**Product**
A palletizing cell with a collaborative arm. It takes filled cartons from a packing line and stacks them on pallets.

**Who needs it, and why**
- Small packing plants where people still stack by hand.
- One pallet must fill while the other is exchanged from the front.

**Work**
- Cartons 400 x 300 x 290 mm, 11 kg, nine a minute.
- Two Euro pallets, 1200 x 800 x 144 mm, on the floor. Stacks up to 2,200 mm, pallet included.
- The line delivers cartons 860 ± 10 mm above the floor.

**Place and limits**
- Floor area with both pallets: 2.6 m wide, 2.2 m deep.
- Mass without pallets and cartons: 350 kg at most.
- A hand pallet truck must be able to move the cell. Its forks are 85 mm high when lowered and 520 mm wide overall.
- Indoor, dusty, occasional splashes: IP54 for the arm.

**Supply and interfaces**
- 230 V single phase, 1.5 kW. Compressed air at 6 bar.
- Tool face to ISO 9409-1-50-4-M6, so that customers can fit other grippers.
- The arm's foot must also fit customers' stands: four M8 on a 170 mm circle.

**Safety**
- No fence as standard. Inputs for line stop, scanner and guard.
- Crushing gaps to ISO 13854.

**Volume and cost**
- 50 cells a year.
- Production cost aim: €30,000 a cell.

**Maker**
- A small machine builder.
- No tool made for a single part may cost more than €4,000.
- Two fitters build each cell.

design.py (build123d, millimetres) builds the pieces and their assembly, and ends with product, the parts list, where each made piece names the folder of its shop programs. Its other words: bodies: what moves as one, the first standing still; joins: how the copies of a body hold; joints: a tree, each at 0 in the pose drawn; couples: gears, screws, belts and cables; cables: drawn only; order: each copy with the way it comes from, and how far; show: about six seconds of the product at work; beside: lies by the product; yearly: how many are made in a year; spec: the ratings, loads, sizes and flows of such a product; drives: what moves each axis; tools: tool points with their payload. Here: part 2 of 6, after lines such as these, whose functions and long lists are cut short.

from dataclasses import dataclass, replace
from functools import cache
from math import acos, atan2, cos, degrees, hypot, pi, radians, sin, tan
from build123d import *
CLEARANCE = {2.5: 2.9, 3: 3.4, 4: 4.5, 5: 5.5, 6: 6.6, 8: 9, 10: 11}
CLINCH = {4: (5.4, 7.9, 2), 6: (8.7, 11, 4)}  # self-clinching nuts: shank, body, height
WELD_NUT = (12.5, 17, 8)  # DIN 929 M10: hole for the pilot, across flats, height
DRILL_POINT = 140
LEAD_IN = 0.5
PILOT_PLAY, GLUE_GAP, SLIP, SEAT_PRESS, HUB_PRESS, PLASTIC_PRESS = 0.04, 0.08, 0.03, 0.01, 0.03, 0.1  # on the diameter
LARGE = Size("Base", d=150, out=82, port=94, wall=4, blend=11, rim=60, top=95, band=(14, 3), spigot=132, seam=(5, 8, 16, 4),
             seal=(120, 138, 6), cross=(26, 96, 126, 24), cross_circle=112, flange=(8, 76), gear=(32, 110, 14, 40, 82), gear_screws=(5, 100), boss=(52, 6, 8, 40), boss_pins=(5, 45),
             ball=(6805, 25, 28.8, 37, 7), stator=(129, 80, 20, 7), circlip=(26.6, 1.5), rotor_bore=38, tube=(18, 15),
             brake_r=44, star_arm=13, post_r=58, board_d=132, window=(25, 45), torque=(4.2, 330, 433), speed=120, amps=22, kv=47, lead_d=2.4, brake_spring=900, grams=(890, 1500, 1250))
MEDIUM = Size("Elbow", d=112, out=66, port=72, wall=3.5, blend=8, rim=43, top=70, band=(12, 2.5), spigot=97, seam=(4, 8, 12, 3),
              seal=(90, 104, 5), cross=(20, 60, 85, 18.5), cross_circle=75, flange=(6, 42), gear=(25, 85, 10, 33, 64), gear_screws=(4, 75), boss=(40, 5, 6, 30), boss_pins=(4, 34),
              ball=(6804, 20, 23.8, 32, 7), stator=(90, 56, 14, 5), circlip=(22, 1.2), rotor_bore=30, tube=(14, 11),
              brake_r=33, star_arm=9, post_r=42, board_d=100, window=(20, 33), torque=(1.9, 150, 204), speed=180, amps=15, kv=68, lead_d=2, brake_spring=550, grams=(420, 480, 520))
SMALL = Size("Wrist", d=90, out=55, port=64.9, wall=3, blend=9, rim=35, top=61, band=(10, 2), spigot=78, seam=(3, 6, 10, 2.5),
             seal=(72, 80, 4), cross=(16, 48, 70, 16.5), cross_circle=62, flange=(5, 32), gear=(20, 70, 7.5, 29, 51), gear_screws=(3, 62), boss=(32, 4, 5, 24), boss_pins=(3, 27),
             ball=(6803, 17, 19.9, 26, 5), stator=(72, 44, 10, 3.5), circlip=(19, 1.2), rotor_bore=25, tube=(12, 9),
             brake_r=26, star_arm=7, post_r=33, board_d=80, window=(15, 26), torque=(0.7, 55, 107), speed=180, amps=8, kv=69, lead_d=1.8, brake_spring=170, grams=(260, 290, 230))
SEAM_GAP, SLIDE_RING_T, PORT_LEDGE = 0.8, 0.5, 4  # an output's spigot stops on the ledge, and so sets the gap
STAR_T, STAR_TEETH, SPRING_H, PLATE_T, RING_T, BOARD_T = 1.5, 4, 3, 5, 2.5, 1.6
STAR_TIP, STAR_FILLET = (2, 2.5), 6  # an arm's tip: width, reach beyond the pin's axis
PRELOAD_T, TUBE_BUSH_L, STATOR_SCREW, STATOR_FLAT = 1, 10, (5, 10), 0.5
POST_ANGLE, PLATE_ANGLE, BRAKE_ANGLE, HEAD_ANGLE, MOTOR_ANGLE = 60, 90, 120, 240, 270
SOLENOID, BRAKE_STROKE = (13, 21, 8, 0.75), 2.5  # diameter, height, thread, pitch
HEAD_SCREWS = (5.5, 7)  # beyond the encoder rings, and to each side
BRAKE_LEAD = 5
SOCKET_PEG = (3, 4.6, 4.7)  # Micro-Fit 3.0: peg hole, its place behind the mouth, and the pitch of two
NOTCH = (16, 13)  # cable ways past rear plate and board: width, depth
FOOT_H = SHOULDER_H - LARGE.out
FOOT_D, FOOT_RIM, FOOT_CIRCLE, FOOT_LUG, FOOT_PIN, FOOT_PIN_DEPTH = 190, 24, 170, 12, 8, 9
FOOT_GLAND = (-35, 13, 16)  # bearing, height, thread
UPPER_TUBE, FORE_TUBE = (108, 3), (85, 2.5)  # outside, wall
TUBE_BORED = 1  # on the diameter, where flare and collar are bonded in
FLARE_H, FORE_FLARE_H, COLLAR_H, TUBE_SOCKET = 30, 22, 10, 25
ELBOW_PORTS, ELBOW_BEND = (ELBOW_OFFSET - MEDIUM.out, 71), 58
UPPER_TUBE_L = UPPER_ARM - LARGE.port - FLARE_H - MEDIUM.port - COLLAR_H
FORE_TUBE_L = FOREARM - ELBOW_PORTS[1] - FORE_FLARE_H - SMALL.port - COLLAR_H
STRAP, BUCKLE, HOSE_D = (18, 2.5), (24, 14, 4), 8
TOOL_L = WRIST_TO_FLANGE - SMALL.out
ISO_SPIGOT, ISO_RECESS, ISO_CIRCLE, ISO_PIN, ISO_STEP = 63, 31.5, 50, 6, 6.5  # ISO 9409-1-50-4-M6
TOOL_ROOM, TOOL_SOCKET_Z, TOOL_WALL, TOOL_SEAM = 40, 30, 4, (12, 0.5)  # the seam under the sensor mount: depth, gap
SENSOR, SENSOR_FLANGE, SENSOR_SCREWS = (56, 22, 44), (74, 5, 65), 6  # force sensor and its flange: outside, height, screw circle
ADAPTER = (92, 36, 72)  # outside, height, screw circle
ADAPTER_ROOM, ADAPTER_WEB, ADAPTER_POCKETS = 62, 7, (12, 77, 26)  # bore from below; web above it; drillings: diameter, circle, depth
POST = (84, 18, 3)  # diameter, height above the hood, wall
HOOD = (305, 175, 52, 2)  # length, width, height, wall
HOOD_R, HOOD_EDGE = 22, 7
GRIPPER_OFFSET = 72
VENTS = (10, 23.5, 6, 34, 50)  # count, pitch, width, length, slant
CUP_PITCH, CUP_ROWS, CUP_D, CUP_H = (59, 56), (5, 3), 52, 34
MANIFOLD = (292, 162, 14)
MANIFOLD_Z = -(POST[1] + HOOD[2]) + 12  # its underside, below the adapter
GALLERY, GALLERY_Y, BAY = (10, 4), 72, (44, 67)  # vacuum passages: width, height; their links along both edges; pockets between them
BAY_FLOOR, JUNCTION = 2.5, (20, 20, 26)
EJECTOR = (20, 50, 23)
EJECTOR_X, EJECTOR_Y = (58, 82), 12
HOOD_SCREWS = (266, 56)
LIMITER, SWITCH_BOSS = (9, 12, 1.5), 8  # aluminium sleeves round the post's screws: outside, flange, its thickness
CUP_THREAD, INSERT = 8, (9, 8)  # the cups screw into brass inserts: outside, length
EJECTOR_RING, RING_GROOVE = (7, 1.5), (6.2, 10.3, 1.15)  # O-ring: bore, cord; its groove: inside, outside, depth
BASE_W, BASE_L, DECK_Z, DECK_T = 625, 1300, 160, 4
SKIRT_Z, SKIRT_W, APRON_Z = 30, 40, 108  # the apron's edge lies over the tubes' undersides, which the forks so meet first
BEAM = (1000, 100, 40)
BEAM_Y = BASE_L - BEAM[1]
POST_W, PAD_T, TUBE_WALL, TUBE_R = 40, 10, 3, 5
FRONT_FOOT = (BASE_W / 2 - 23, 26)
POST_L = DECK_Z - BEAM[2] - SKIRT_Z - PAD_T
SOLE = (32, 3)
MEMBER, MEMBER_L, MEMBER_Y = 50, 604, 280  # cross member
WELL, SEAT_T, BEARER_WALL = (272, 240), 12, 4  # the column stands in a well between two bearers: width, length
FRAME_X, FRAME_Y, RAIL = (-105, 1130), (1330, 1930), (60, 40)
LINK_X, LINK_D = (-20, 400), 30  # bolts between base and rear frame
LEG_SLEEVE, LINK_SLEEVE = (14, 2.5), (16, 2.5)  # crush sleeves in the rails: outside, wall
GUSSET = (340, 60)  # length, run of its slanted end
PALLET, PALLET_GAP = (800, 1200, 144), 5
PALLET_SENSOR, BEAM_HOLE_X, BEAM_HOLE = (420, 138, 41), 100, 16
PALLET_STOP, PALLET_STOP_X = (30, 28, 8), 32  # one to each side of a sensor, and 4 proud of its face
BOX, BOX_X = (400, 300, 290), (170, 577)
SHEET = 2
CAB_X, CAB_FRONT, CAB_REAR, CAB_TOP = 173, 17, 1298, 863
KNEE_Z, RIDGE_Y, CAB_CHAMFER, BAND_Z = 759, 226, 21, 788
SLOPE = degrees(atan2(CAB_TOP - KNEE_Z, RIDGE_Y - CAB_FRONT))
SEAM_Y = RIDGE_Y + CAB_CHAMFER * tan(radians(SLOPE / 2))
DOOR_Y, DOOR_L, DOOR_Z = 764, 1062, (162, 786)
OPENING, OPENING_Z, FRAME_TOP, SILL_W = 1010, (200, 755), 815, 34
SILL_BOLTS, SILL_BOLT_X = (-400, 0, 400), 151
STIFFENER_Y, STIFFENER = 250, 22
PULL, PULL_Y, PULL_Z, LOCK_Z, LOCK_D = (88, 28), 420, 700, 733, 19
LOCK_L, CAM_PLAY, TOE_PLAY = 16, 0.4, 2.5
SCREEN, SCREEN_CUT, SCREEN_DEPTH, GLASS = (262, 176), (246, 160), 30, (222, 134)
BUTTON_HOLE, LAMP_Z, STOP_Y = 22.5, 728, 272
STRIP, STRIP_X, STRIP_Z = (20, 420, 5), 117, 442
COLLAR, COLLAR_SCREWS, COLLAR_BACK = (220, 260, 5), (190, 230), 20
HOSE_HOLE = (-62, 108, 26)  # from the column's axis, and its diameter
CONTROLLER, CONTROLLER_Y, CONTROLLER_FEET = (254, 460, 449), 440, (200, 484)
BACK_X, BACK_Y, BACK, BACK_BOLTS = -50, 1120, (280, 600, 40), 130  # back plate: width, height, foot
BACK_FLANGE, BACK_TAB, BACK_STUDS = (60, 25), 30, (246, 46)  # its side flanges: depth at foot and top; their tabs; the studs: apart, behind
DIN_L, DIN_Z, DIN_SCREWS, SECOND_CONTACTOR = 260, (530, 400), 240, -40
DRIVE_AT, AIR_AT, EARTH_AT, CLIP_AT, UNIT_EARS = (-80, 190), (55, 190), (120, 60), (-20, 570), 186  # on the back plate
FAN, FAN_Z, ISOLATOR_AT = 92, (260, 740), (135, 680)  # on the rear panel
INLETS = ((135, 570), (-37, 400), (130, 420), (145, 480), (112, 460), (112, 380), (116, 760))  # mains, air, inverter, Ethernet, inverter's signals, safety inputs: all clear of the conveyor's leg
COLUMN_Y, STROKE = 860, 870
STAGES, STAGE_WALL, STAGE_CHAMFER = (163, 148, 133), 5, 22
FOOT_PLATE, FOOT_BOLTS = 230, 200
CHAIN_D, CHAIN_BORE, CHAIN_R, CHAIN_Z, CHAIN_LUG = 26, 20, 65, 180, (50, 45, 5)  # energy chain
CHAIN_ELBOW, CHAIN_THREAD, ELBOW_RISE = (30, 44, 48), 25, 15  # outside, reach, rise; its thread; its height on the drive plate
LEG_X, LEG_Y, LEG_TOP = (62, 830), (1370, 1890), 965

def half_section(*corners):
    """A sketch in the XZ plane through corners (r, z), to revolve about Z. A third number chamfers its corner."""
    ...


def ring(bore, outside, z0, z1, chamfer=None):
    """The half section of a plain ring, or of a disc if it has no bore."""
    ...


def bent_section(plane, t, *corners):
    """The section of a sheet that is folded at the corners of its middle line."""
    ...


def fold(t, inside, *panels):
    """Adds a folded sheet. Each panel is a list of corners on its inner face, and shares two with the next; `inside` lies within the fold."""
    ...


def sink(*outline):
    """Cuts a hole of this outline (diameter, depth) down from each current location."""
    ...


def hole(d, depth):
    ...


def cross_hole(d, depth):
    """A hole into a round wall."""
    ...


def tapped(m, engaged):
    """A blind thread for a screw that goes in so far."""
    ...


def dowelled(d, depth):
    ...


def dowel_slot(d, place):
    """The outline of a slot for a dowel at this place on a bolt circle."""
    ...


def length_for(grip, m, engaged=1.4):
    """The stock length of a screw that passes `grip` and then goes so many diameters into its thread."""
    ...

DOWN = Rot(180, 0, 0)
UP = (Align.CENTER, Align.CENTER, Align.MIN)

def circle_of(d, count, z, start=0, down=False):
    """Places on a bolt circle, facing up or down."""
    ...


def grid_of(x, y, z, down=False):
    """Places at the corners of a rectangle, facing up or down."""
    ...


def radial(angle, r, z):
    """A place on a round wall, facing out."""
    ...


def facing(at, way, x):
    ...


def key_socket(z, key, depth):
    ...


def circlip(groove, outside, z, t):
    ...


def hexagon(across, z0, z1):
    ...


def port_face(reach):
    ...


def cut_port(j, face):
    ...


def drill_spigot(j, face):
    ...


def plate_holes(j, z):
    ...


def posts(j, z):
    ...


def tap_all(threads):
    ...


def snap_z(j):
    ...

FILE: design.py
@cache
def make_brake_star(j):
    """Slips between its wave spring and the circlip, once the solenoid's pin has caught an arm. The arms are light, and spring under that blow."""
    root, tip = j.rotor_bore / 2, j.brake_r + STAR_TIP[1]
    with BuildPart() as part:
        with BuildSketch(Plane.XY.offset(j.star_z)) as star:
            Circle(root)
            with PolarLocations(0, STAR_TEETH):
                Polygon((0, -j.star_arm / 2), (tip, -STAR_TIP[0] / 2), (tip, STAR_TIP[0] / 2), (0, j.star_arm / 2), align=None)
            fillet(star.vertices().filter_by(lambda v: abs(hypot(v.X, v.Y) - root) < 0.01), STAR_FILLET)
            Circle(j.brake_seat / 2 + 0.1, mode=Mode.SUBTRACT)
        extrude(amount=STAR_T)
    return part.part


@cache
def make_wave_spring(j):
    """As a plain ring at its working height, 1 below its free one"""
    with BuildPart() as part:
        revolve(ring(j.brake_seat + 0.4, j.rotor_bore - 1, j.star_z - SPRING_H, j.star_z), Axis.Z)
    return part.part


@cache
def make_preload_washer(j):
    """Presses on the floating bearing's outer ring. As a plain ring at its working height, 1.5 below its free one"""
    low = j.rear_z + j.ball[4]
    with BuildPart() as part:
        revolve(ring(j.ball[3] - 4, j.ball[3] - 0.3, low, low + PRELOAD_T), Axis.Z)
    return part.part


@cache
def make_snap_ring(j):
    return circlip(j.circlip[0], j.brake_seat + 4, snap_z(j), j.circlip[1])


def head_holes(j, z):
    return [Rot(0, 0, HEAD_ANGLE) * Pos(j.ring_d / 2 + HEAD_SCREWS[0], side * HEAD_SCREWS[1], z) for side in (-1, 1)]


def solenoid_place(j):
    return Rot(0, 0, BRAKE_ANGLE) * Pos(j.brake_r, 0, j.deck_top)


def cable_notches(r):
    """In a rim of radius r: one toward the port, one for the motor's leads."""
    with BuildSketch() as notches:
        with Locations([Rot(0, 0, turn) * Pos(r, 0) for turn in (0, MOTOR_ANGLE)]):
            RectangleRounded(2 * NOTCH[1], NOTCH[0], 4.5)
    return notches.sketch


@cache
def make_rear_plate(j):
    """Holds the rotor shaft's floating bearing, the brake solenoid, the read head and the board's spacers."""
    r, skirt, seat, shoulder = j.inner_r - j.play / 2, j.stator[0] / 2 - 0.5, (j.ball[3] + SLIP) / 2, j.rear_z + j.ball[4] + PRELOAD_T
    with BuildPart() as part:
        revolve(half_section((skirt, j.deck_z), (skirt, j.seat_z), (r, j.seat_z, LEAD_IN), (r, j.deck_top), (j.ring_d / 2, j.deck_top), (j.ring_d / 2, j.hub_top, LEAD_IN),
                             (seat - 1.5, j.hub_top), (seat - 1.5, shoulder), (seat, shoulder), (seat, j.deck_z, LEAD_IN)), Axis.Z)
        extrude(cable_notches(j.inner_r), j.top, mode=Mode.SUBTRACT)
        with Locations(plate_holes(j, j.deck_top)):
            hole(CLEARANCE[3], j.deck_top - j.seat_z)
        tap_all([(3, posts(j, j.deck_top), PLATE_T), (2.5, head_holes(j, j.deck_top), PLATE_T), (SOLENOID[2], [solenoid_place(j)], PLATE_T)])
    return part.part


ARMATURE = (8, 4.5, 12.5)  # diameter, and the heights of its ends


@cache
def make_brake_solenoid():
    d, height, thread, _ = SOLENOID
    room, low, top = ARMATURE[0] / 2 + 0.05, ARMATURE[1] - BRAKE_STROKE, ARMATURE[2]
    with BuildPart() as part:
        revolve(half_section((2.05, -PLATE_T), (thread / 2, -PLATE_T, 0.5), (thread / 2, 0), (d / 2, 0), (d / 2, height - 2, 0.5), (2.05, height - 2),
                             (2.05, top), (room, top), (room, low), (2.05, low)), Axis.Z)
    return part.part


@cache
def make_brake_pin():
    """Powered, and so drawn back above the star; without power the solenoid's spring drops it between the arms."""
    with BuildPart() as part:
        revolve(ring(0, 4, -PLATE_T - BRAKE_STROKE, SOLENOID[1], 0.3), Axis.Z)
        revolve(ring(0, *ARMATURE), Axis.Z)
    return part.part


def encoder_ring(j, bore, z):
    """Seats against a shoulder, bonded on the rotor shaft and pressed on the wire tube; a puller takes it off again."""
    with BuildPart() as part:
        revolve(ring(bore, j.ring_d, z, z + RING_T), Axis.Z)
    return part.part


@cache
def make_motor_encoder(j):
    return encoder_ring(j, j.ring_seat, j.ring_z[0])


@cache
def make_output_encoder(j):
    return encoder_ring(j, j.tube_seat, j.ring_z[1])


@cache
def make_read_head():
    """Reads both rings across a gap of 0.5; X points away from them."""
    with BuildPart() as part:
        with Locations((HEAD_SCREWS[0], 0, 0)):
            Box(2 * HEAD_SCREWS[0] - 1, 8, 11.3, align=UP)
            Box(7, 2 * HEAD_SCREWS[1] + 6, 2, align=UP)
            with GridLocations(0, 2 * HEAD_SCREWS[1], 1, 2):
                Hole(CLEARANCE[2.5] / 2)
    return part.part


@cache
def make_spacer(length):
    with BuildPart() as part:
        hexagon(5.5, 0, length)
        revolve(ring(0, 3, -6, 0, 0.3), Axis.Z)
        with Locations((0, 0, length)):
            hole(3, 7)
    return part.part


def sockets(j):
    """The mouths of the drive board's sockets; X points out of each."""
    notch = Pos(j.board_d / 2 - NOTCH[1] - 2.5, 0)
    brake = Rot(0, 0, BRAKE_ANGLE) * Pos(j.brake_r, -SOLENOID[0] / 2 - BRAKE_LEAD) * Rot(0, 0, 90)
    return dict(port=notch, hub=Pos(-j.tube_seat / 2 - 4, 0), motor=Rot(0, 0, MOTOR_ANGLE) * notch, encoder=Rot(0, 0, HEAD_ANGLE) * Pos(j.board_d / 2 - 4, 0), brake=brake)


@cache
def make_drive_board(j):
    with BuildPart() as part:
        with BuildSketch():
            Circle(j.board_d / 2)
            add(cable_notches(j.board_d / 2), mode=Mode.SUBTRACT)
            Circle(j.tube_seat / 2 + 1, mode=Mode.SUBTRACT)
            with Locations(posts(j, 0)):
                Circle(1.6, mode=Mode.SUBTRACT)
            with Locations(Rot(0, 0, BRAKE_ANGLE) * Pos(j.brake_r, 0)):
                Circle(SOLENOID[0] / 2 + 2, mode=Mode.SUBTRACT)
            with Locations([sockets(j)[name] * Pos(-SOCKET_PEG[1], 0) for name in ["port", "hub"] + ["motor"] * (not j.heavy)]):
                with GridLocations(0, SOCKET_PEG[2], 1, 2 if j.heavy else 1):
                    Circle(SOCKET_PEG[0] / 2, mode=Mode.SUBTRACT)
        extrude(amount=BOARD_T)
    return part.part


# ---------------------------------------------------------------- foot, tubes and tool flange


def foot_bolts(z):
    return circle_of(FOOT_CIRCLE, 4, z)


def foot_pins(z, down=False):
    return circle_of(FOOT_CIRCLE, 2, z, 45, down)


def foot_slot():
    """The first dowel locates the foot in a reamed hole, and the second clocks it in this slot."""
    return dowel_slot(FOOT_PIN, foot_pins(0)[1])


def foot_pocket():
    """The vee round a bolt's head."""
    apex = FOOT_CIRCLE / 2 - 12.5
    with BuildSketch() as pocket:
        Polygon((apex, 0), (apex + 37.5, -33), (apex + 37.5, 33), align=None)
        fillet(pocket.vertices().sort_by(Axis.X)[0], 8.5)
    return pocket.sketch


@cache
def make_arm_foot():
    j, neck = LARGE, FOOT_H - LARGE.band[0]
    with BuildPart() as part:
        revolve(half_section((FOOT_D / 2 - 20, 0), (FOOT_D / 2, 0, 1), (FOOT_D / 2, FOOT_RIM), (j.r, neck - 4), (j.r, FOOT_H), (j.spigot / 2 - PORT_LEDGE, FOOT_H),
                             (j.spigot / 2 - PORT_LEDGE, neck - 12), (FOOT_D / 2 - 20, FOOT_RIM)), Axis.Z)
        cut_port(j, Pos(0, 0, FOOT_H))
        for turn in (0, 90, 180, 270):
            extrude(Pos(0, 0, FOOT_LUG) * Rot(0, 0, turn) * foot_pocket(), FOOT_H, dir=(0, 0, 1), mode=Mode.SUBTRACT)
        with Locations(foot_bolts(FOOT_LUG)):
            hole(CLEARANCE[8], FOOT_LUG)
        with Locations(foot_pins(0, down=True)[0]):
            dowelled(FOOT_PIN, FOOT_PIN_DEPTH)
        extrude(foot_slot(), FOOT_PIN_DEPTH, mode=Mode.SUBTRACT)
        with Locations(radial(FOOT_GLAND[0], FOOT_D / 2, FOOT_GLAND[1])):
            cross_hole(FOOT_GLAND[2], 21)
    return part.part


def tube_end(j, tube, rise):
    """A spigot for a port, a hollow sweep to the tube's diameter, and a socket that is bonded into the tube."""
    spigot, r, socket, top = (j.spigot - j.play) / 2, tube[0] / 2, (tube[0] - 2 * tube[1] + TUBE_BORED - GLUE_GAP) / 2, rise + TUBE_SOCKET
    end, bore = -j.band[0], j.spigot_bore / 2
    with BuildPart() as part:
        with BuildSketch(Plane.XZ):
            with BuildLine():
                Polyline((r, rise), (socket, rise), (socket, top - 1), (socket - 1, top), (socket - 3, top), (socket - 3, rise - 3), (bore, 2), (bore, end),
                         (spigot - LEAD_IN, end), (spigot, end + LEAD_IN), (spigot, 0), (j.r - 1, 0), (j.r - 1, 3))
                TangentArc((r, rise), (j.r - 1, 3), tangent=(0, -1))
            make_face()
        revolve(axis=Axis.Z)
        drill_spigot(j, Pos())
    return part.part


@cache
def make_upper_arm_flare():
    return tube_end(LARGE, UPPER_TUBE, FLARE_H)


@cache
def make_upper_arm_collar():
    return tube_end(MEDIUM, UPPER_TUBE, COLLAR_H)


@cache
def make_forearm_flare():
    return tube_end(MEDIUM, FORE_TUBE, FORE_FLARE_H)


@cache
def make_forearm_collar():
    return tube_end(SMALL, FORE_TUBE, COLLAR_H)


def round_tube(d, wall, length):
    """Bored true at both ends, for an even glue line."""
    bore, deep = d / 2 - wall, TUBE_SOCKET + 1
    seat = bore + TUBE_BORED / 2
    with BuildPart() as part:
        revolve(half_section((bore, deep), (seat, deep), (seat, 0, LEAD_IN), (d / 2, 0), (d / 2, length), (seat, length, LEAD_IN), (seat, length - deep), (bore, length - deep)), Axis.Z)
    return part.part


@cache
def make_upper_arm_tube():
    return round_tube(*UPPER_TUBE, UPPER_TUBE_L)


@cache
def make_forearm_tube():
    return round_tube(*FORE_TUBE, FORE_TUBE_L)


def elbow_body(r, ends):
    """A quarter bend of a round section of radius r, from a leg along +Z to a leg along +X; the legs reach to `ends`."""
    with BuildPart() as part:
        with BuildLine(Plane.XZ) as path:
            FilletPolyline((0, ends[0]), (0, 0), (ends[1], 0), radius=ELBOW_BEND)
        with BuildSketch(Plane.XY.offset(ends[0])):
            Circle(r)
        sweep(path=path.line)
    return part.part


ELBOW_BORE = MEDIUM.spigot - 4
ELBOW_FACES = (Pos(0, 0, ELBOW_PORTS[0]), port_face(ELBOW_PORTS[1]))


@cache
def make_forearm_elbow():
    with BuildPart() as part:
        add(elbow_body(MEDIUM.r - 0.5, ELBOW_PORTS))
        add(elbow_body(ELBOW_BORE / 2, ELBOW_PORTS), mode=Mode.SUBTRACT)
        for face in ELBOW_FACES:
            cut_port(MEDIUM, face)
    return part.part


def iso_holes(z, down):
    return circle_of(ISO_CIRCLE, 4, z, 45, down)


def iso_pin(z, down):
    return circle_of(ISO_CIRCLE, 1, z, 0, down)


def sensor_holes(z):
    return circle_of(SENSOR[2], SENSOR_SCREWS, z)


def sensor_flange_holes(z):
    return circle_of(SENSOR_FLANGE[2], SENSOR_SCREWS, z, 180 / SENSOR_SCREWS)


TOOL_SOCKET = radial(0, SMALL.r, -TOOL_SOCKET_Z)
SENSOR_TOP, MOUNT_FLOOR = SENSOR[1] - TOOL_ROOM, -sum(TOOL_SEAM)


@cache
def make_sensor_mount():
    """Wrist 3's last port. The force sensor hangs under it, and is all that joins it to the tool flange."""
    j, bore = SMALL, SMALL.spigot / 2 - PORT_LEDGE
    neck, recess = j.r - TOOL_WALL - TOOL_SEAM[1], (SENSOR[0] + PILOT_PLAY) / 2
    with BuildPart() as part:
        revolve(half_section((7, SENSOR_TOP), (recess, SENSOR_TOP), (recess, SENSOR_TOP - 1.5, LEAD_IN), (neck, SENSOR_TOP - 1.5, LEAD_IN), (neck, -TOOL_SEAM[0]), (j.r, -TOOL_SEAM[0]),
                             (j.r, 0), (bore, 0), (bore, MOUNT_FLOOR), (7, MOUNT_FLOOR, LEAD_IN)), Axis.Z)
        cut_port(j, Pos())
        with Locations(sensor_holes(MOUNT_FLOOR)):
            hole(CLEARANCE[4], MOUNT_FLOOR - SENSOR_TOP)
    return part.part


@cache
def make_tool_flange():
    """Its skirt covers the force sensor, and stays clear of the sensor mount."""
    j, step, spigot = SMALL, ISO_STEP - TOOL_L, (ISO_SPIGOT - PILOT_PLAY) / 2
    room, recess = j.r - TOOL_WALL, (SENSOR_FLANGE[0] + PILOT_PLAY) / 2
    with BuildPart() as part:
        revolve(half_section((0, step), (ISO_RECESS / 2, step), (ISO_RECESS / 2, -TOOL_L, LEAD_IN), (spigot, -TOOL_L, LEAD_IN), (spigot, step), (j.r, step, 1), (j.r, MOUNT_FLOOR),
                             (room, MOUNT_FLOOR, LEAD_IN), (room, 2 - TOOL_ROOM), (recess, 2 - TOOL_ROOM, LEAD_IN), (recess, -TOOL_ROOM), (0, -TOOL_ROOM)), Axis.Z)
        with Locations(iso_holes(-TOOL_L, True)):
            tapped(6, 9)
        with Locations(iso_pin(-TOOL_L, True)):
            dowelled(ISO_PIN, 7)
        with Locations(sensor_flange_holes(-TOOL_ROOM)):
            tapped(4, 7)
        with Locations(TOOL_SOCKET):
            cross_hole(10, TOOL_WALL + 1)
    return part.part


SENSOR_THREADS = [(4, sensor_holes(SENSOR[1]), 9)]


@cache
def make_force_sensor():
    """Carries the tool's whole load from its flange to its top."""
    r, (flange, t, _) = SENSOR[0] / 2, SENSOR_FLANGE
    with BuildPart() as part:
        revolve(half_section((0, 0), (flange / 2, 0, LEAD_IN), (flange / 2, t), (r, t), (r, SENSOR[1], LEAD_IN), (0, SENSOR[1])), Axis.Z)
        with Locations(sensor_flange_holes(t)):
            hole(CLEARANCE[4], t)
        tap_all(SENSOR_THREADS)
    return part.part


@cache
def make_sensor_lip():
    """Bonded round the tool flange; its free edge laps over the slit onto the sensor mount, up to the seam band."""
    j = SMALL
    with BuildPart() as part:
        revolve(ring(j.d, j.d + 1.6, MOUNT_FLOOR - 4.5, -j.band[0]), Axis.Z)
    return part.part


@cache
def make_tool_socket():
    with BuildPart() as part:
        revolve(half_section((0, -7), (5, -7, 0.5), (5, 0), (6.5, 0), (6.5, 3), (4.5, 3), (4.5, 14, 1), (0, 14)), Axis.Z)
    return part.part


def strap(d):
    with BuildPart() as part:
        revolve(ring(d, d + 2 * STRAP[1], -STRAP[0] / 2, STRAP[0] / 2), Axis.Z)
        with Locations(radial(0, d / 2 + STRAP[1] - 1, 0)):
            Box(*BUCKLE, align=UP)
    return part.part


@cache
def make_upper_arm_strap():
    return strap(UPPER_TUBE[0])


@cache
def make_forearm_strap():
    return strap(FORE_TUBE[0])


# ---------------------------------------------------------------- gripper
# Z is the tool's axis. The adapter stands on z = 0, and the gripper hangs below it.

ADAPTER_FLOOR = ADAPTER[1] - ISO_STEP + 0.5
MANIFOLD_TOP = MANIFOLD_Z + MANIFOLD[2]
CUPS = [(GRIPPER_OFFSET + (i - 2) * CUP_PITCH[0], (k - 1) * CUP_PITCH[1]) for i in range(CUP_ROWS[0]) for k in range(CUP_ROWS[1])]
POST_SCREW_Z = MANIFOLD_Z + 4.5
VACUUM_SWITCHES = [Pos(GRIPPER_OFFSET + k * CUP_PITCH[0], -CUP_PITCH[1] / 2, MANIFOLD_TOP + SWITCH_BOSS) for k in (-2, 1)]  # one for each zone
TOOL_CABLE_HOLE = (50, -50)
JUNCTION_BOX = Pos(*TOOL_CABLE_HOLE, MANIFOLD_Z + BAY_FLOOR)


def post_holes(z):
    return circle_of(ADAPTER[2], 4, z, 45, True)


def hood_holes(z):
    return [Pos(GRIPPER_OFFSET, 0) * p for p in grid_of(*HOOD_SCREWS, z, True)]


def ejector_holes(z):
    return [Pos(x, y, z) for x in EJECTOR_X for y in (-EJECTOR[1] / 2 - 4, EJECTOR[1] / 2 + 4)]


def adapter_pin(z):
    return circle_of(ISO_CIRCLE, 1, z, -45)[0]


def adapter_slot():
    """The flange's spigot centres the adapter, and its dowel clocks it in this slot."""
    return dowel_slot(ISO_PIN, adapter_pin(ADAPTER_FLOOR))


@cache
def make_tool_adapter():
    r, height, room, web = ADAPTER[0] / 2, ADAPTER[1], ADAPTER_ROOM / 2, ADAPTER_FLOOR - ADAPTER_WEB
    with BuildPart() as part:
        revolve(half_section((room, 0, LEAD_IN), (r, 0, 1), (r, height, 1), (ISO_SPIGOT / 2, height, LEAD_IN), (ISO_SPIGOT / 2, ADAPTER_FLOOR), (17, ADAPTER_FLOOR), (17, web), (room, web)), Axis.Z)
        with Locations(circle_of(ISO_CIRCLE, 4, web, 0, True)):
            hole(CLEARANCE[6], ADAPTER_WEB)
        extrude(adapter_slot(), -ADAPTER_WEB, mode=Mode.SUBTRACT)
        d, circle, depth = ADAPTER_POCKETS
        with Locations([p for start in (-22, 0, 22) for p in circle_of(circle, 4, 0, start, True)]):
            sink((d, 0), (d, depth), (0, depth + d / 2 / tan(radians(DRILL_POINT / 2))))
        with Locations(post_holes(0)):
            tapped(6, length_for(-POST_SCREW_Z, 6) + POST_SCREW_Z)
    return part.part


@cache
def make_gripper_manifold():
    """Two vacuum zones, of six and nine cups in alternate rows, and the post that carries them but for the post's top. Either zone alone holds a carton about its middle."""
    columns, r, wall, pilot = sorted({x for x, y in CUPS}), POST[0] / 2, POST[2], ADAPTER_ROOM / 2 - 0.3
    links = ((columns[1], columns[3], GALLERY_Y), (columns[0], columns[4], -GALLERY_Y))
    with BuildPart() as part:
        with BuildSketch(Plane.XY.offset(MANIFOLD_Z)):
            with Locations((GRIPPER_OFFSET, 0)):
                RectangleRounded(*MANIFOLD[:2], HOOD_R - 6)
        extrude(amount=MANIFOLD[2])
        with BuildSketch(Plane.XY.offset(MANIFOLD_TOP)):
            with Locations([(x + CUP_PITCH[0] / 2, side * (MANIFOLD[1] / 2 - BAY[1] / 2 - 3)) for x in columns[:-1] for side in (-1, 1)]):
                RectangleRounded(*BAY, 5)
            with Locations((GRIPPER_OFFSET, 0)):
                with GridLocations(MANIFOLD[0] - 23, HOOD_SCREWS[1], 2, 3):
                    RectangleRounded(17, 38, 8)
            Circle(POST[0] / 2 + 1, mode=Mode.SUBTRACT)
            for x0, x1, y in links:
                with Locations(((x0 + x1) / 2, y)):
                    Rectangle(x1 - x0, GALLERY[0] + 4, mode=Mode.SUBTRACT)
            with Locations(ejector_holes(0)):
                Circle(5, mode=Mode.SUBTRACT)
        extrude(amount=BAY_FLOOR - MANIFOLD[2], mode=Mode.SUBTRACT)
        revolve(half_section((r - wall, MANIFOLD_TOP), (r, MANIFOLD_TOP), (r, 0, 1), (pilot, 0), (pilot, 3, LEAD_IN), (pilot - 2, 3), (pilot - 2, -wall), (r - wall, -wall)), Axis.Z)
        with BuildSketch(Plane.XY.offset(MANIFOLD_TOP)):
            with PolarLocations(ADAPTER[2] / 2, 4, 45):
                Circle(LIMITER[0] / 2 + 2.5)
            Circle(r - 1, mode=Mode.INTERSECT)
        extrude(amount=-MANIFOLD_TOP - wall)
        with Locations([p * DOWN for p in VACUUM_SWITCHES]):
            Cylinder(6, SWITCH_BOSS, align=UP)
        with BuildSketch(Plane.XY.offset(MANIFOLD_TOP - 2 - GALLERY[1])):
            with Locations([(x, (-1, 1)[k % 2] * (GALLERY_Y - CUP_PITCH[1]) / 2) for k, x in enumerate(columns)]):
                SlotCenterToCenter(GALLERY_Y + CUP_PITCH[1], GALLERY[0] + 1, rotation=90)
            for x0, x1, y in (*links, (columns[1], EJECTOR_X[0], 0), (columns[2], EJECTOR_X[1], 0)):
                with Locations(((x0 + x1) / 2, y)):
                    SlotCenterToCenter(x1 - x0, GALLERY[0])
        extrude(amount=GALLERY[1], mode=Mode.SUBTRACT)
        with Locations([Pos(x, y, MANIFOLD_Z) * DOWN for x, y in CUPS]):
            hole(INSERT[0], MANIFOLD[2] - 3)
        with Locations([(x, 0, MANIFOLD_TOP) for x in EJECTOR_X]):
            hole(5, 3)
        with Locations(VACUUM_SWITCHES):
            hole(4, SWITCH_BOSS + 3)
        with Locations(post_holes(MANIFOLD_Z)):
            seat = POST_SCREW_Z + LIMITER[2] - MANIFOLD_Z
            sink((LIMITER[1] + 0.6, 0), (LIMITER[1] + 0.6, seat), (LIMITER[0] + 0.3, seat), (LIMITER[0] + 0.3, -MANIFOLD_Z))
        with Locations(hood_holes(MANIFOLD_Z)):
            hole(CLEARANCE[4], MANIFOLD[2])
        with Locations(ejector_holes(MANIFOLD_TOP)):
            hole(2.3, MANIFOLD[2])
    return part.part


@cache
def make_compression_limiter():
    """Takes a screw's preload past the nylon."""
    outside, flange, t = LIMITER
    with BuildPart() as part:
        revolve(half_section((3.2, 0), (flange / 2, 0), (flange / 2, -t), (outside / 2, -t), (outside / 2, POST_SCREW_Z, LEAD_IN), (3.2, POST_SCREW_Z)), Axis.Z)
    return part.part


@cache
def make_gripper_hood():
    length, width, height, wall = HOOD
    top = -POST[1]
    with BuildPart() as part:
        with BuildSketch(Plane.XY.offset(top)):
            with Locations((GRIPPER_OFFSET, 0)):
                RectangleRounded(length, width, HOOD_R)
        extrude(amount=-height)
        fillet(part.edges().group_by(Axis.Z)[-1], HOOD_EDGE)
        offset(amount=-wall, openings=part.faces().sort_by(Axis.Z)[0])
        with Locations(hood_holes(top - wall)):
            Cylinder(5.5, top - wall - MANIFOLD_TOP, align=UP)
        with Locations(hood_holes(MANIFOLD_TOP)):
            hole(3.2, 15)
        with BuildSketch(Plane.XZ):
            with Locations((GRIPPER_OFFSET, top - height / 2 - 1)):
                with GridLocations(VENTS[1], 0, VENTS[0], 1):
                    SlotOverall(VENTS[3], VENTS[2], rotation=VENTS[4])
        extrude(amount=width, both=True, mode=Mode.SUBTRACT)
        with Locations((0, 0, top)):
            hole(POST[0] + 0.8, wall)
            with Locations([(x, -EJECTOR_Y) for x in EJECTOR_X]):
                hole(14, wall)
            with Locations(TOOL_CABLE_HOLE):
                hole(7, wall)
    return part.part


@cache
def make_suction_cup():
    """Bellows cup; it hangs down from z = 0."""
    r, stem = CUP_D / 2, CUP_THREAD / 2
    folds = [(12, -3), (r - 1, -8), (r - 1, -10), (14, -15), (r - 1, -20), (r - 1, -22), (14, -27), (r, 1 - CUP_H)]
    with BuildPart() as part:
        revolve(half_section((2, INSERT[1]), (stem, INSERT[1], 0.5), (stem, 0), (12, 0), *folds, (r, -CUP_H), (r - 2.5, -CUP_H), *((x - 3, z) for x, z in folds[-2:0:-1]), (9, -4.5), (2, -4.5)), Axis.Z)
    return part.part


@cache
def make_threaded_insert():
    """Without its knurl."""
    with BuildPart() as part:
        revolve(ring(CUP_THREAD, INSERT[0], -INSERT[1], 0), Axis.Z)
    return part.part


@cache
def make_ejector_o_ring():
    with BuildPart() as part:
        Torus(sum(EJECTOR_RING) / 2, EJECTOR_RING[1] / 2)
    return part.part


@cache
def make_ejector():
    """To let go, its valve turns the air from the nozzle into the gallery. Without air or current the check valve keeps the vacuum."""
    with BuildPart() as part:
        Box(*EJECTOR, align=UP)
        Box(10, EJECTOR[1] + 16, 3, align=UP)
        with GridLocations(0, EJECTOR[1] + 8, 1, 2):
            Hole(CLEARANCE[3] / 2)
        with Locations((0, -EJECTOR_Y, EJECTOR[2])):
            hole(10, 9)
        with Locations(DOWN):
            hole(5, 6)
        revolve(ring(*RING_GROOVE[:2], 0, RING_GROOVE[2]), Axis.Z, mode=Mode.SUBTRACT)
    return part.part


@cache
def make_hose_fitting():
    with BuildPart() as part:
        revolve(half_section((2.5, -7), (5, -7, 0.5), (5, 0), (6, 0), (6, 16, 0.5), (4, 16), (4, 2), (2.5, 2)), Axis.Z)
        hexagon(12.5, 4, 12)
        with Locations((0, 0, 16)):
            hole(8, 14)
    return part.part


@cache
def make_vacuum_switch():
    with BuildPart() as part:
        revolve(half_section((0, -10), (2.5, -10), (2.5, 0), (8, 0), (8, 14, 1), (0, 14)), Axis.Z)
    return part.part


@cache
def make_junction_box():
    """Shares out the tool cable to both blow-off valves and both vacuum switches."""
    with BuildPart() as part:
        Box(*JUNCTION, align=UP)
        fillet(part.edges().filter_by(Axis.Z), 2)
    return part.part


@cache
def make_tapping_screw(d, length):
    head, height = 1.9 * d, 0.83 * d
    with BuildPart() as part:
        revolve(half_section((0, -length), (0.1 * d, -length), (d / 2, 0.8 * d - length), (d / 2, 0), (head / 2, 0), (head / 2, 0.58 * height), (0.62 * d, height), (0, height)), Axis.Z)
        key_socket(height, 0.7 * d, 0.4 * d)
    return part.part


# ---------------------------------------------------------------- base and rear frame

COLUMN = Pos(0, COLUMN_Y, 0)
COLUMN_BOLTS = [(u * FOOT_BOLTS / 2, v * FOOT_BOLTS / 2) for u in (-1, 0, 1) for v in (-1, 0, 1) if u or v]
CONTROLLER_BOLTS = [Pos(0, CONTROLLER_Y, DECK_Z) * p for p in grid_of(*CONTROLLER_FEET, 0)]
BACK_PLATE_BOLTS = [Pos(BACK_X + 24, BACK_Y + side * BACK_BOLTS / 2, DECK_Z) for side in (-1, 1)]
BACK_PLATE_STUDS = [Pos(BACK_X - BACK_STUDS[1], BACK_Y + side * BACK_STUDS[0] / 2, DECK_Z) for side in (-1, 1)]
CABINET_BOLTS = [Pos(side * SILL_BOLT_X, DOOR_Y + y, DECK_Z) for side in (-1, 1) for y in SILL_BOLTS]
FRAME_MID = (sum(FRAME_X) / 2, sum(FRAME_Y) / 2, DECK_Z - RAIL[1] / 2)


@cache
def make_deck():
    x, top, low = (BASE_W - DECK_T) / 2, DECK_Z - DECK_T / 2, SKIRT_Z + DECK_T / 2
    lip = BASE_W / 2 - SKIRT_W
    with BuildPart() as part:
        extrude(bent_section(Plane.XZ.offset(-DECK_T), DECK_T, (-lip, low), (-x, low), (-x, top), (x, top), (x, low), (lip, low)), BEAM_Y - DECK_T, dir=(0, 1, 0))
        with BuildSketch(COLUMN * Pos(0, 0, DECK_Z)):
            RectangleRounded(WELL[0], WELL[1] - DECK_T, 2 * DECK_T)
        extrude(amount=-DECK_T, mode=Mode.SUBTRACT)
        with Locations(CONTROLLER_BOLTS + BACK_PLATE_BOLTS + CABINET_BOLTS):
            hole(CLINCH[6][0], DECK_T)
        with Locations([(side * FRONT_FOOT[0], FRONT_FOOT[1], SKIRT_Z + DECK_T) for side in (-1, 1)]):
            hole(WELD_NUT[0], DECK_T)
    return part.part


@cache
def make_apron():
    with BuildPart() as part:
        with BuildSketch(Plane.XZ) as face:
            with Locations((0, SKIRT_Z)):
                Rectangle(BASE_W, DECK_Z - SKIRT_Z, align=(Align.CENTER, Align.MIN))
                Rectangle(BASE_W - 2 * SKIRT_W, APRON_Z - SKIRT_Z, align=(Align.CENTER, Align.MIN), mode=Mode.SUBTRACT)
            fillet(face.vertices(), 2 * DECK_T)
        extrude(amount=-DECK_T)
    return part.part


def box_tube(w, h, length, wall=TUBE_WALL):
    """Adds a steel tube along X, about the origin."""
    with BuildSketch(Plane.YZ) as section:
        RectangleRounded(w, h, TUBE_R)
        RectangleRounded(w - 2 * wall, h - 2 * wall, TUBE_R - wall, mode=Mode.SUBTRACT)
    extrude(section.sketch, length / 2, both=True)

@cache
def make_rear_beam():
    with BuildPart() as part:
        box_tube(*BEAM[1:], BEAM[0])
        with Locations([facing((side * PALLET_SENSOR[0], -BEAM[1] / 2, PALLET_SENSOR[1] - DECK_Z + BEAM[2] / 2), (0, -1, 0), (1, 0, 0)) for side in (-1, 1)]):
            hole(12, TUBE_WALL)
        with Locations((BEAM_HOLE_X, 0, BEAM[2] / 2)):
            hole(BEAM_HOLE, TUBE_WALL)
    return part.part


@cache
def make_beam_plug():
    """Its ribs, which stand 1 proud and take up the tube's scatter, are drawn as one face"""
    with BuildPart() as part:
        with BuildSketch():
            RectangleRounded(*BEAM[1:], TUBE_R)
        extrude(amount=3)
        with BuildSketch():
            RectangleRounded(BEAM[1] - 2 * TUBE_WALL, BEAM[2] - 2 * TUBE_WALL, TUBE_R - TUBE_WALL)
            RectangleRounded(BEAM[1] - 4 * TUBE_WALL, BEAM[2] - 4 * TUBE_WALL, 1, mode=Mode.SUBTRACT)
        extrude(amount=-12)
    return part.part


@cache
def make_cross_member():
    with BuildPart() as part:
        box_tube(MEMBER, MEMBER, MEMBER_L)
    return part.part


@cache
def make_bearer():
    with BuildPart() as part:
        box_tube(MEMBER, MEMBER, MEMBER_L, BEARER_WALL)
    return part.part


@cache
def make_well_side():
    with BuildPart() as part:
        Box(WELL[1], MEMBER - SEAT_T, DECK_T, align=UP)
    return part.part


@cache
def make_column_seat():
    """The well's floor, welded in between both bearers."""
    with BuildPart() as part:
        with BuildSketch():
            RectangleRounded(WELL[0] + 4 * DECK_T, WELL[1], 2)
            with Locations(COLUMN_BOLTS):
                Circle(4, mode=Mode.SUBTRACT)
        extrude(amount=SEAT_T)
    return part.part


@cache
def make_chain_lug():
    """Holds the energy chain's fixed elbow."""
    wide, high, t = CHAIN_LUG
    with BuildPart() as part:
        with BuildSketch():
            with Locations((DECK_Z - CHAIN_Z, 0)):
                Rectangle(high, wide, align=(Align.MIN, Align.CENTER))
            Circle(CHAIN_THREAD / 2, mode=Mode.SUBTRACT)
        extrude(amount=-t)
    return part.part


@cache
def make_pallet_stop():
    with BuildPart() as part:
        with BuildSketch():
            RectangleRounded(*PALLET_STOP[:2], 2)
        extrude(amount=PALLET_STOP[2])
    return part.part


@cache
def make_weld_stud():
    with BuildPart() as part:
        revolve(half_section((0, 0), (3, 0), (3, 12, 0.6), (0, 12)), Axis.Z)
    return part.part


@cache
def make_post():
    with BuildPart() as part:
        box_tube(POST_W, POST_W, POST_L)
    return part.part


@cache
def make_post_pad():
    with BuildPart() as part:
        with BuildSketch():
            RectangleRounded(POST_W, POST_W, TUBE_R)
            Circle(5, mode=Mode.SUBTRACT)
        extrude(amount=PAD_T)
    return part.part


@cache
def make_link_boss():
    with BuildPart() as part:
        revolve(ring(10, LINK_D, 0, FRAME_Y[0] - BASE_L), Axis.Z)
    return part.part


def mitred_rail(length):
    """Adds a rail of the rear frame; its outer side faces -Y."""
    box_tube(*RAIL, length)
    for side in (-1, 1):
        split(bisect_by=Plane((side * length / 2, -RAIL[0] / 2, 0), z_dir=(-side, -1, 0)))


def leg_holes(side):
    return [(side * (x - FRAME_MID[0]), LEG_Y[0] - FRAME_Y[0] - RAIL[0] / 2, RAIL[1] / 2) for x in LEG_X]


@cache
def make_front_rail():
    with BuildPart() as part:
        mitred_rail(FRAME_X[1] - FRAME_X[0])
        with Locations(leg_holes(1)):
            hole(LEG_SLEEVE[0] + 0.2, RAIL[1])
        with Locations([facing((x - FRAME_MID[0], RAIL[0] / 2, 0), (0, 1, 0), (1, 0, 0)) for x in LINK_X]):
            hole(LINK_SLEEVE[0] + 0.2, RAIL[0])
    return part.part


@cache
def make_back_rail():
    with BuildPart() as part:
        mitred_rail(FRAME_X[1] - FRAME_X[0])
        with Locations(leg_holes(-1)):
            hole(LEG_SLEEVE[0] + 0.2, RAIL[1])
    return part.part


def crush_sleeve(d, wall, length):
    with BuildPart() as part:
        revolve(ring(d - 2 * wall, d, -length, 0), Axis.Z)
    return part.part


@cache
def make_leg_sleeve():
    return crush_sleeve(*LEG_SLEEVE, RAIL[1])


@cache
def make_link_sleeve():
    return crush_sleeve(*LINK_SLEEVE, RAIL[0])


@cache
def make_end_rail():
    with BuildPart() as part:
        mitred_rail(FRAME_Y[1] - FRAME_Y[0])
    return part.part


@cache
def make_gusset():
    with BuildPart() as part:
        with BuildSketch():
            Polygon((0, 0), (0, -POST_L), (GUSSET[0] - GUSSET[1], -POST_L), (GUSSET[0], 0), align=None)
        extrude(amount=DECK_T, dir=(0, 0, 1))
    return part.part


@cache
def make_levelling_foot():
    with BuildPart() as part:
        revolve(half_section((0, SOLE[1]), (SOLE[0] / 2, SOLE[1]), (SOLE[0] / 2, 7), (8, 11), (5, 11), (5, 72, 0.6), (0, 72)), Axis.Z)
    return part.part


@cache
def make_foot_sole():
    """Keeps the cell from skidding when the arm brakes."""
    with BuildPart() as part:
        revolve(half_section((0, 0), (0, -SOLE[1]), (SOLE[0] / 2 - 2.5, -SOLE[1]), (SOLE[0] / 2, 0)), Axis.Z)
    return part.part


@cache
def make_barrel_sensor():
    with BuildPart() as part:
        revolve(ring(0, 12, 0, 45, 0.5), Axis.Z)
    return part.part


@cache
def make_pallet():
    """EPAL 1."""
    w, length, h = PALLET
    board, block = 22, 78
    runners = ((50 - w / 2, 100), (0, 145), (w / 2 - 50, 100))
    with BuildPart() as part:
        for y in (72.5 - length / 2, 0, length / 2 - 72.5):
            with Locations((0, y, board + block)):
                Box(w, 145, board, align=UP)
            for x, wide in runners:
                with Locations((x, y, board)):
                    Box(wide, 145, block, align=UP)
        for x, wide in runners:
            with Locations((x, 0, 0)):
                Box(wide, length, board, align=UP)
        for x, wide in ((72.5 - w / 2, 145), (-163.5, 100), (0, 145), (163.5, 100), (w / 2 - 72.5, 145)):
            with Locations((x, 0, h - board)):
                Box(wide, length, board, align=UP)
    return part.part


@cache
def make_carton():
    with BuildPart() as part:
        Box(*BOX, align=UP)
        chamfer(part.edges(), 2)
        with Locations((0, 0, BOX[2])):
            Box(BOX[0], 2, 3, mode=Mode.SUBTRACT)
    return part.part


# ---------------------------------------------------------------- cabinet

CAB_FLAT = CAB_X - CAB_CHAMFER
CAB_MIDDLE = (0, 500, 400)
KNEE = lambda s: (s * CAB_FLAT, CAB_FRONT, KNEE_Z)
CHEEK = lambda s: (s * CAB_X, CAB_FRONT + CAB_CHAMFER, KNEE_Z + CAB_CHAMFER * (tan(radians(SLOPE)) - 1 / cos(radians(SLOPE))))
RIDGE = lambda s, y=RIDGE_Y: (s * CAB_FLAT, y, CAB_TOP)
EAVE = lambda s, y=SEAM_Y: (s * CAB_X, y, CAB_TOP - CAB_CHAMFER)
SLOPE_FACE = Pos(0, (CAB_FRONT + RIDGE_Y) / 2, (KNEE_Z + CAB_TOP) / 2) * Rot(SLOPE, 0, 0) * Pos(0, 0, SHEET)
STOP_PLACE = Pos(0, STOP_Y, CAB_TOP + SHEET)
BACK_FACE = facing((BACK_X, BACK_Y, DECK_Z), (1, 0, 0), (0, 1, 0))


def on_front(x, z):
    return facing((x, CAB_FRONT - SHEET, z), (0, -1, 0), (1, 0, 0))


def on_rear(x, z):
    return facing((x, CAB_REAR + SHEET, z), (0, 1, 0), (-1, 0, 0))


def on_door(y, z):
    return facing((CAB_X + SHEET, y, z), (1, 0, 0), (0, 1, 0))


def window(places, w, h, r):
    """Cuts a rounded window through the sheet under each place."""
    with BuildSketch(*places) as outline:
        RectangleRounded(w, h, r)
    for face, place in zip(outline.sketch.faces(), places):
        extrude(face, SHEET, dir=-Plane(place).z_dir, mode=Mode.SUBTRACT)


@cache
def make_console_shell():
    low = lambda p: (*p[:2], DECK_Z)
    side = lambda s: [low(EAVE(s)), low(CHEEK(s)), CHEEK(s), EAVE(s)]
    corner = lambda s: [low(CHEEK(s)), low(KNEE(s)), KNEE(s), CHEEK(s)]
    with BuildPart() as part:
        fold(SHEET, CAB_MIDDLE, side(-1), corner(-1), [low(KNEE(-1)), low(KNEE(1)), KNEE(1), KNEE(-1)], corner(1), side(1))
        window([on_front(s * STRIP_X, STRIP_Z) for s in (-1, 1)], STRIP[0] + 0.4, STRIP[1] + 0.4, 4.2)
        with Locations(on_front(0, LAMP_Z)):
            hole(BUTTON_HOLE, SHEET)
    return part.part


@cache
def make_console_top():
    edge = lambda s: [CHEEK(s), KNEE(s), RIDGE(s), EAVE(s)]
    with BuildPart() as part:
        fold(SHEET, CAB_MIDDLE, edge(-1), [KNEE(-1), KNEE(1), RIDGE(1), RIDGE(-1)], edge(1))
        window([SLOPE_FACE], SCREEN_CUT[0] + 1, SCREEN_CUT[1] + 1, 2)
    return part.part


def collar_holes(z):
    return [Pos(0, COLLAR_BACK) * p for p in grid_of(*COLLAR_SCREWS, z)]


@cache
def make_roof():
    band = lambda s: [(s * CAB_X, SEAM_Y, BAND_Z), (s * CAB_X, CAB_REAR, BAND_Z), EAVE(s, CAB_REAR), EAVE(s)]
    edge = lambda s: [EAVE(s), EAVE(s, CAB_REAR), RIDGE(s, CAB_REAR), RIDGE(s)]
    top = CAB_TOP + SHEET
    with BuildPart() as part:
        fold(SHEET, CAB_MIDDLE, band(-1), edge(-1), [RIDGE(-1), RIDGE(-1, CAB_REAR), RIDGE(1, CAB_REAR), RIDGE(1)], edge(1), band(1))
        window([Pos(0, COLUMN_Y, top)], STAGES[0] + 9, STAGES[0] + 9, 20)
        with Locations(STOP_PLACE):
            hole(BUTTON_HOLE, SHEET)
        with Locations(COLUMN * Pos(*HOSE_HOLE[:2], top)):
            hole(HOSE_HOLE[2] + 4, SHEET)
        with Locations([COLUMN * p for p in collar_holes(top)]):
            hole(CLINCH[4][0], SHEET)
    return part.part


@cache
def make_rear_panel():
    x, top, c = CAB_X + SHEET, CAB_TOP + SHEET, CAB_CHAMFER + 0.6 * SHEET
    with BuildPart() as part:
        with BuildSketch(Plane.XZ.offset(-CAB_REAR)):
            Polygon((-x, DECK_Z), (x, DECK_Z), (x, top - c), (x - c, top), (c - x, top), (-x, top - c), align=None)
        extrude(amount=SHEET, dir=(0, 1, 0))
        window([on_rear(0, z) for z in FAN_Z], FAN, FAN, 1)
        with Locations(on_rear(*ISOLATOR_AT)):
            hole(BUTTON_HOLE, SHEET)
        with Locations([on_rear(*at) for at in INLETS]):
            hole(16.5, SHEET)
    return part.part


@cache
def make_door_frame():
    """Welded in behind the door."""
    x, y, z = CAB_X - SHEET, CAB_REAR - DOOR_Y, DECK_Z + SHEET
    with BuildPart() as part:
        fold(SHEET, (0, 0, 400), [(x, -y, FRAME_TOP), (x, y, FRAME_TOP), (x, y, z), (x, -y, z)], [(x, -y, z), (x, y, z), (CAB_X - SILL_W, y, z), (CAB_X - SILL_W, -y, z)])
        window([Pos(-SHEET, 0, 0) * on_door(0, sum(OPENING_Z) / 2)], OPENING, OPENING_Z[1] - OPENING_Z[0], 10)
        with Locations([(SILL_BOLT_X, y, z) for y in SILL_BOLTS]):
            hole(CLEARANCE[6], SHEET)
    return part.part


@cache
def make_door():
    with BuildPart() as part:
        with BuildSketch(on_door(0, sum(DOOR_Z) / 2)):
            RectangleRounded(DOOR_L, DOOR_Z[1] - DOOR_Z[0], 2)
        extrude(amount=-SHEET)
        window([on_door(side * PULL_Y, PULL_Z) for side in (-1, 1)], *PULL, 2)
        with Locations(on_door(0, LOCK_Z)):
            hole(LOCK_D + 0.5, SHEET)
    return part.part


@cache
def make_door_stiffener():
    """Spot-welded to the door."""
    x, low, top = CAB_X - SHEET, OPENING_Z[0], OPENING_Z[1] - 20
    web = [(x, 0, top), (x, 0, low), (x - TOE_PLAY, 0, low), (x - TOE_PLAY, 0, low - 12), (x - STIFFENER, 0, low - 12), (x - STIFFENER, 0, top)]
    with BuildPart() as part:
        fold(SHEET, (x - 5, 5, 400), web, [(x, 0, low), (x, 0, top), (x, STIFFENER, top), (x, STIFFENER, low)])
    return part.part


def barbs(w, h):
    """Adds the catches of a part that snaps into a window of the cabinet's sheet."""
    for side in (-1, 1):
        with BuildSketch(Plane.XZ) as barb:
            Polygon((side * (w / 2 - 1), -SHEET), (side * (w / 2 + 0.5), -SHEET), (side * (w / 2 - 0.2), -SHEET - 5), (side * (w / 2 - 1), -SHEET - 5), align=None)
        extrude(barb.sketch, h / 4, both=True)


@cache
def make_flush_pull():
    w, h = PULL
    with BuildPart() as part:
        with BuildSketch():
            RectangleRounded(w + 7, h + 7, 4)
        extrude(amount=2)
        with BuildSketch():
            RectangleRounded(w - 0.2, h - 0.2, 2)
        extrude(amount=-18)
        with BuildSketch(Plane.XY.offset(2)):
            RectangleRounded(w - 4, h - 4, 2)
        extrude(amount=-18, mode=Mode.SUBTRACT)
        barbs(w, h)
    return part.part


CAM_SEAT = Pos(0, 0, -LOCK_L - 0.1) * DOWN


@cache
def make_door_lock():
    with BuildPart() as part:
        revolve(half_section((5, -LOCK_L), (LOCK_D / 2, -LOCK_L), (LOCK_D / 2, 0), (14, 0), (14, 4, 2), (6, 4), (6, -2), (5, -2)), Axis.Z)
    return part.part


@cache
def make_lock_spindle():
    """The square that turns the cam is left out"""
    end = CAM_SEAT.position.Z
    with BuildPart() as part:
        revolve(half_section((0, end), (4.95, end), (4.95, -2), (5.95, -2), (5.95, 0), (0, 0)), Axis.Z)
        Box(8, 2.5, 3.5, align=UP)
        tap_all([(5, [CAM_SEAT], 10)])
    return part.part


@cache
def make_lock_cam():
    """Cranked to bear behind the door frame's head."""
    root, tip = CAM_SEAT.position.Z - 1, -2 * SHEET - CAM_PLAY - 1
    with BuildPart() as part:
        extrude(bent_section(Plane.YZ, 2, (-9, root), (16, root), (16, tip), (38, tip)), 9, both=True)
        with Locations((0, 0, root + 1)):
            hole(CLEARANCE[5], 2)
    return part.part


def clamp_holes(z):
    return [Rot(0, 0, turn) * Pos(SCREEN_CUT[0] / 2 - 12, 0, z) * DOWN for turn in (0, 180)]


@cache
def make_touch_panel():
    with BuildPart() as part:
        with BuildSketch():
            RectangleRounded(*SCREEN, 5)
        extrude(amount=5)
        chamfer(part.edges().group_by(Axis.Z)[-1], 1.5)
        with BuildSketch():
            RectangleRounded(*SCREEN_CUT, 3)
        extrude(amount=-SCREEN_DEPTH)
        with Locations((0, 0, 3.5)):
            Box(*GLASS, 2, align=UP, mode=Mode.SUBTRACT)
        with Locations(clamp_holes(-SCREEN_DEPTH)):
            hole(4, 10)
    return part.part


@cache
def make_touch_glass():
    with BuildPart() as part:
        with Locations((0, 0, 3.5)):
            Box(*GLASS, 1, align=UP)
    return part.part


@cache
def make_panel_clamp():
    x = SCREEN_CUT[0] / 2
    with BuildPart() as part:
        with BuildSketch(Plane.XZ):
            Polygon((x - 20, -SCREEN_DEPTH), (x - 20, -SCREEN_DEPTH - 3), (x + 8, -SCREEN_DEPTH - 3), (x + 8, -SHEET), (x + 2, -SHEET), (x + 2, -SCREEN_DEPTH), align=None)
        extrude(amount=10, both=True)
        with Locations(clamp_holes(-SCREEN_DEPTH - 3)[0]):
            hole(CLEARANCE[4], 3)
    return part.part


def operator(*head):
    """A 22 mm panel operator with this head."""
    with BuildPart() as part:
        revolve(half_section((0, -16), (11, -16), (11, 0), *head), Axis.Z)
    return part.part


@cache
def make_stop_button():
    return operator((15, 0), (15, 9), (10, 9), (10, 12), (15, 12), (15, 31, 3), (0, 32))


@cache
def make_start_button():
    return operator((14.5, 0), (14.5, 7, 1.5), (11, 7), (11, 9, 1), (0, 10))


@cache
def make_isolator():
    return operator((24, 0), (24, 6), (17, 6), (15, 26, 2), (0, 26))


@cache
def make_contact_block():
    """With the ring nut that draws its operator onto the sheet."""
    with BuildPart() as part:
        revolve(ring(0, 29, -SHEET - 10, -SHEET), Axis.Z)
        with Locations((0, 0, -SHEET - 44)):
            Box(30, 30, 34, align=UP)
        with Locations((0, 0, -SHEET)):
            hole(22, 18)
    return part.part


@cache
def make_light_strip():
    with BuildPart() as part:
        with BuildSketch():
            RectangleRounded(*STRIP[:2], 4)
        extrude(amount=STRIP[2])
    return part.part


@cache
def make_led_bar():
    with BuildPart() as part:
        with Locations((0, 0, -8)):
            Box(STRIP[0] + 16, STRIP[1] + 20, 8, align=UP)
    return part.part


@cache
def make_roof_collar():
    with BuildPart() as part:
        with BuildSketch():
            with Locations((0, COLLAR_BACK)):
                RectangleRounded(*COLLAR[:2], 12)
            Polygon(*octagon(STAGES[1] + 4), align=None, mode=Mode.SUBTRACT)
            with Locations(HOSE_HOLE[:2]):
                Circle(HOSE_HOLE[2] / 2, mode=Mode.SUBTRACT)
            with Locations(collar_holes(0)):
                Circle(CLEARANCE[4] / 2, mode=Mode.SUBTRACT)
        extrude(amount=COLLAR[2])
    return part.part


# ---------------------------------------------------------------- controls in the cabinet, all


@cache
def make_filter_fan():
    with BuildPart() as part:
        Box(FAN + 16, FAN + 16, 6, align=UP)
        with Locations((0, 0, 3)):
            with GridLocations(0, 11, 1, 8):
                Box(FAN - 6, 6, 3, align=UP, mode=Mode.SUBTRACT)
        with BuildSketch():
            RectangleRounded(FAN - 0.2, FAN - 0.2, 2)
        extrude(amount=-32)
        with Locations(Pos(0, 0, -32) * DOWN):
            hole(FAN - 12, 22)
        revolve(ring(0, 34, -30, -10), Axis.Z)
        barbs(FAN, FAN)
    return part.part


@cache
def make_bulkhead():
    with BuildPart() as part:
        revolve(half_section((5, -16), (8, -16), (8, 0), (10.5, 0), (10.5, 14, 1), (5, 14)), Axis.Z)
    return part.part


@cache
def make_arm_controller():
    w, length, h = CONTROLLER
    with BuildPart() as part:
        Box(w, length, h, align=UP)
        fillet(part.edges().filter_by(Axis.X), 8)
        with Locations((w / 2, 0, h / 2)):
            Box(4, length - 24, h - 24)
        with GridLocations(CONTROLLER_FEET[0], 0, 2, 1):
            Box(30, CONTROLLER_FEET[1] + 20, 3, align=UP)
        with Locations(grid_of(*CONTROLLER_FEET, 3)):
            hole(CLEARANCE[6], 3)
    return part.part


def din_holes(z):
    return [Pos(side * DIN_SCREWS / 2, y, z) for y in DIN_Z for side in (-1, 1)]


def ear_holes(at, z):
    return [Pos(at[0], at[1] + side * UNIT_EARS / 2, z) for side in (-1, 1)]
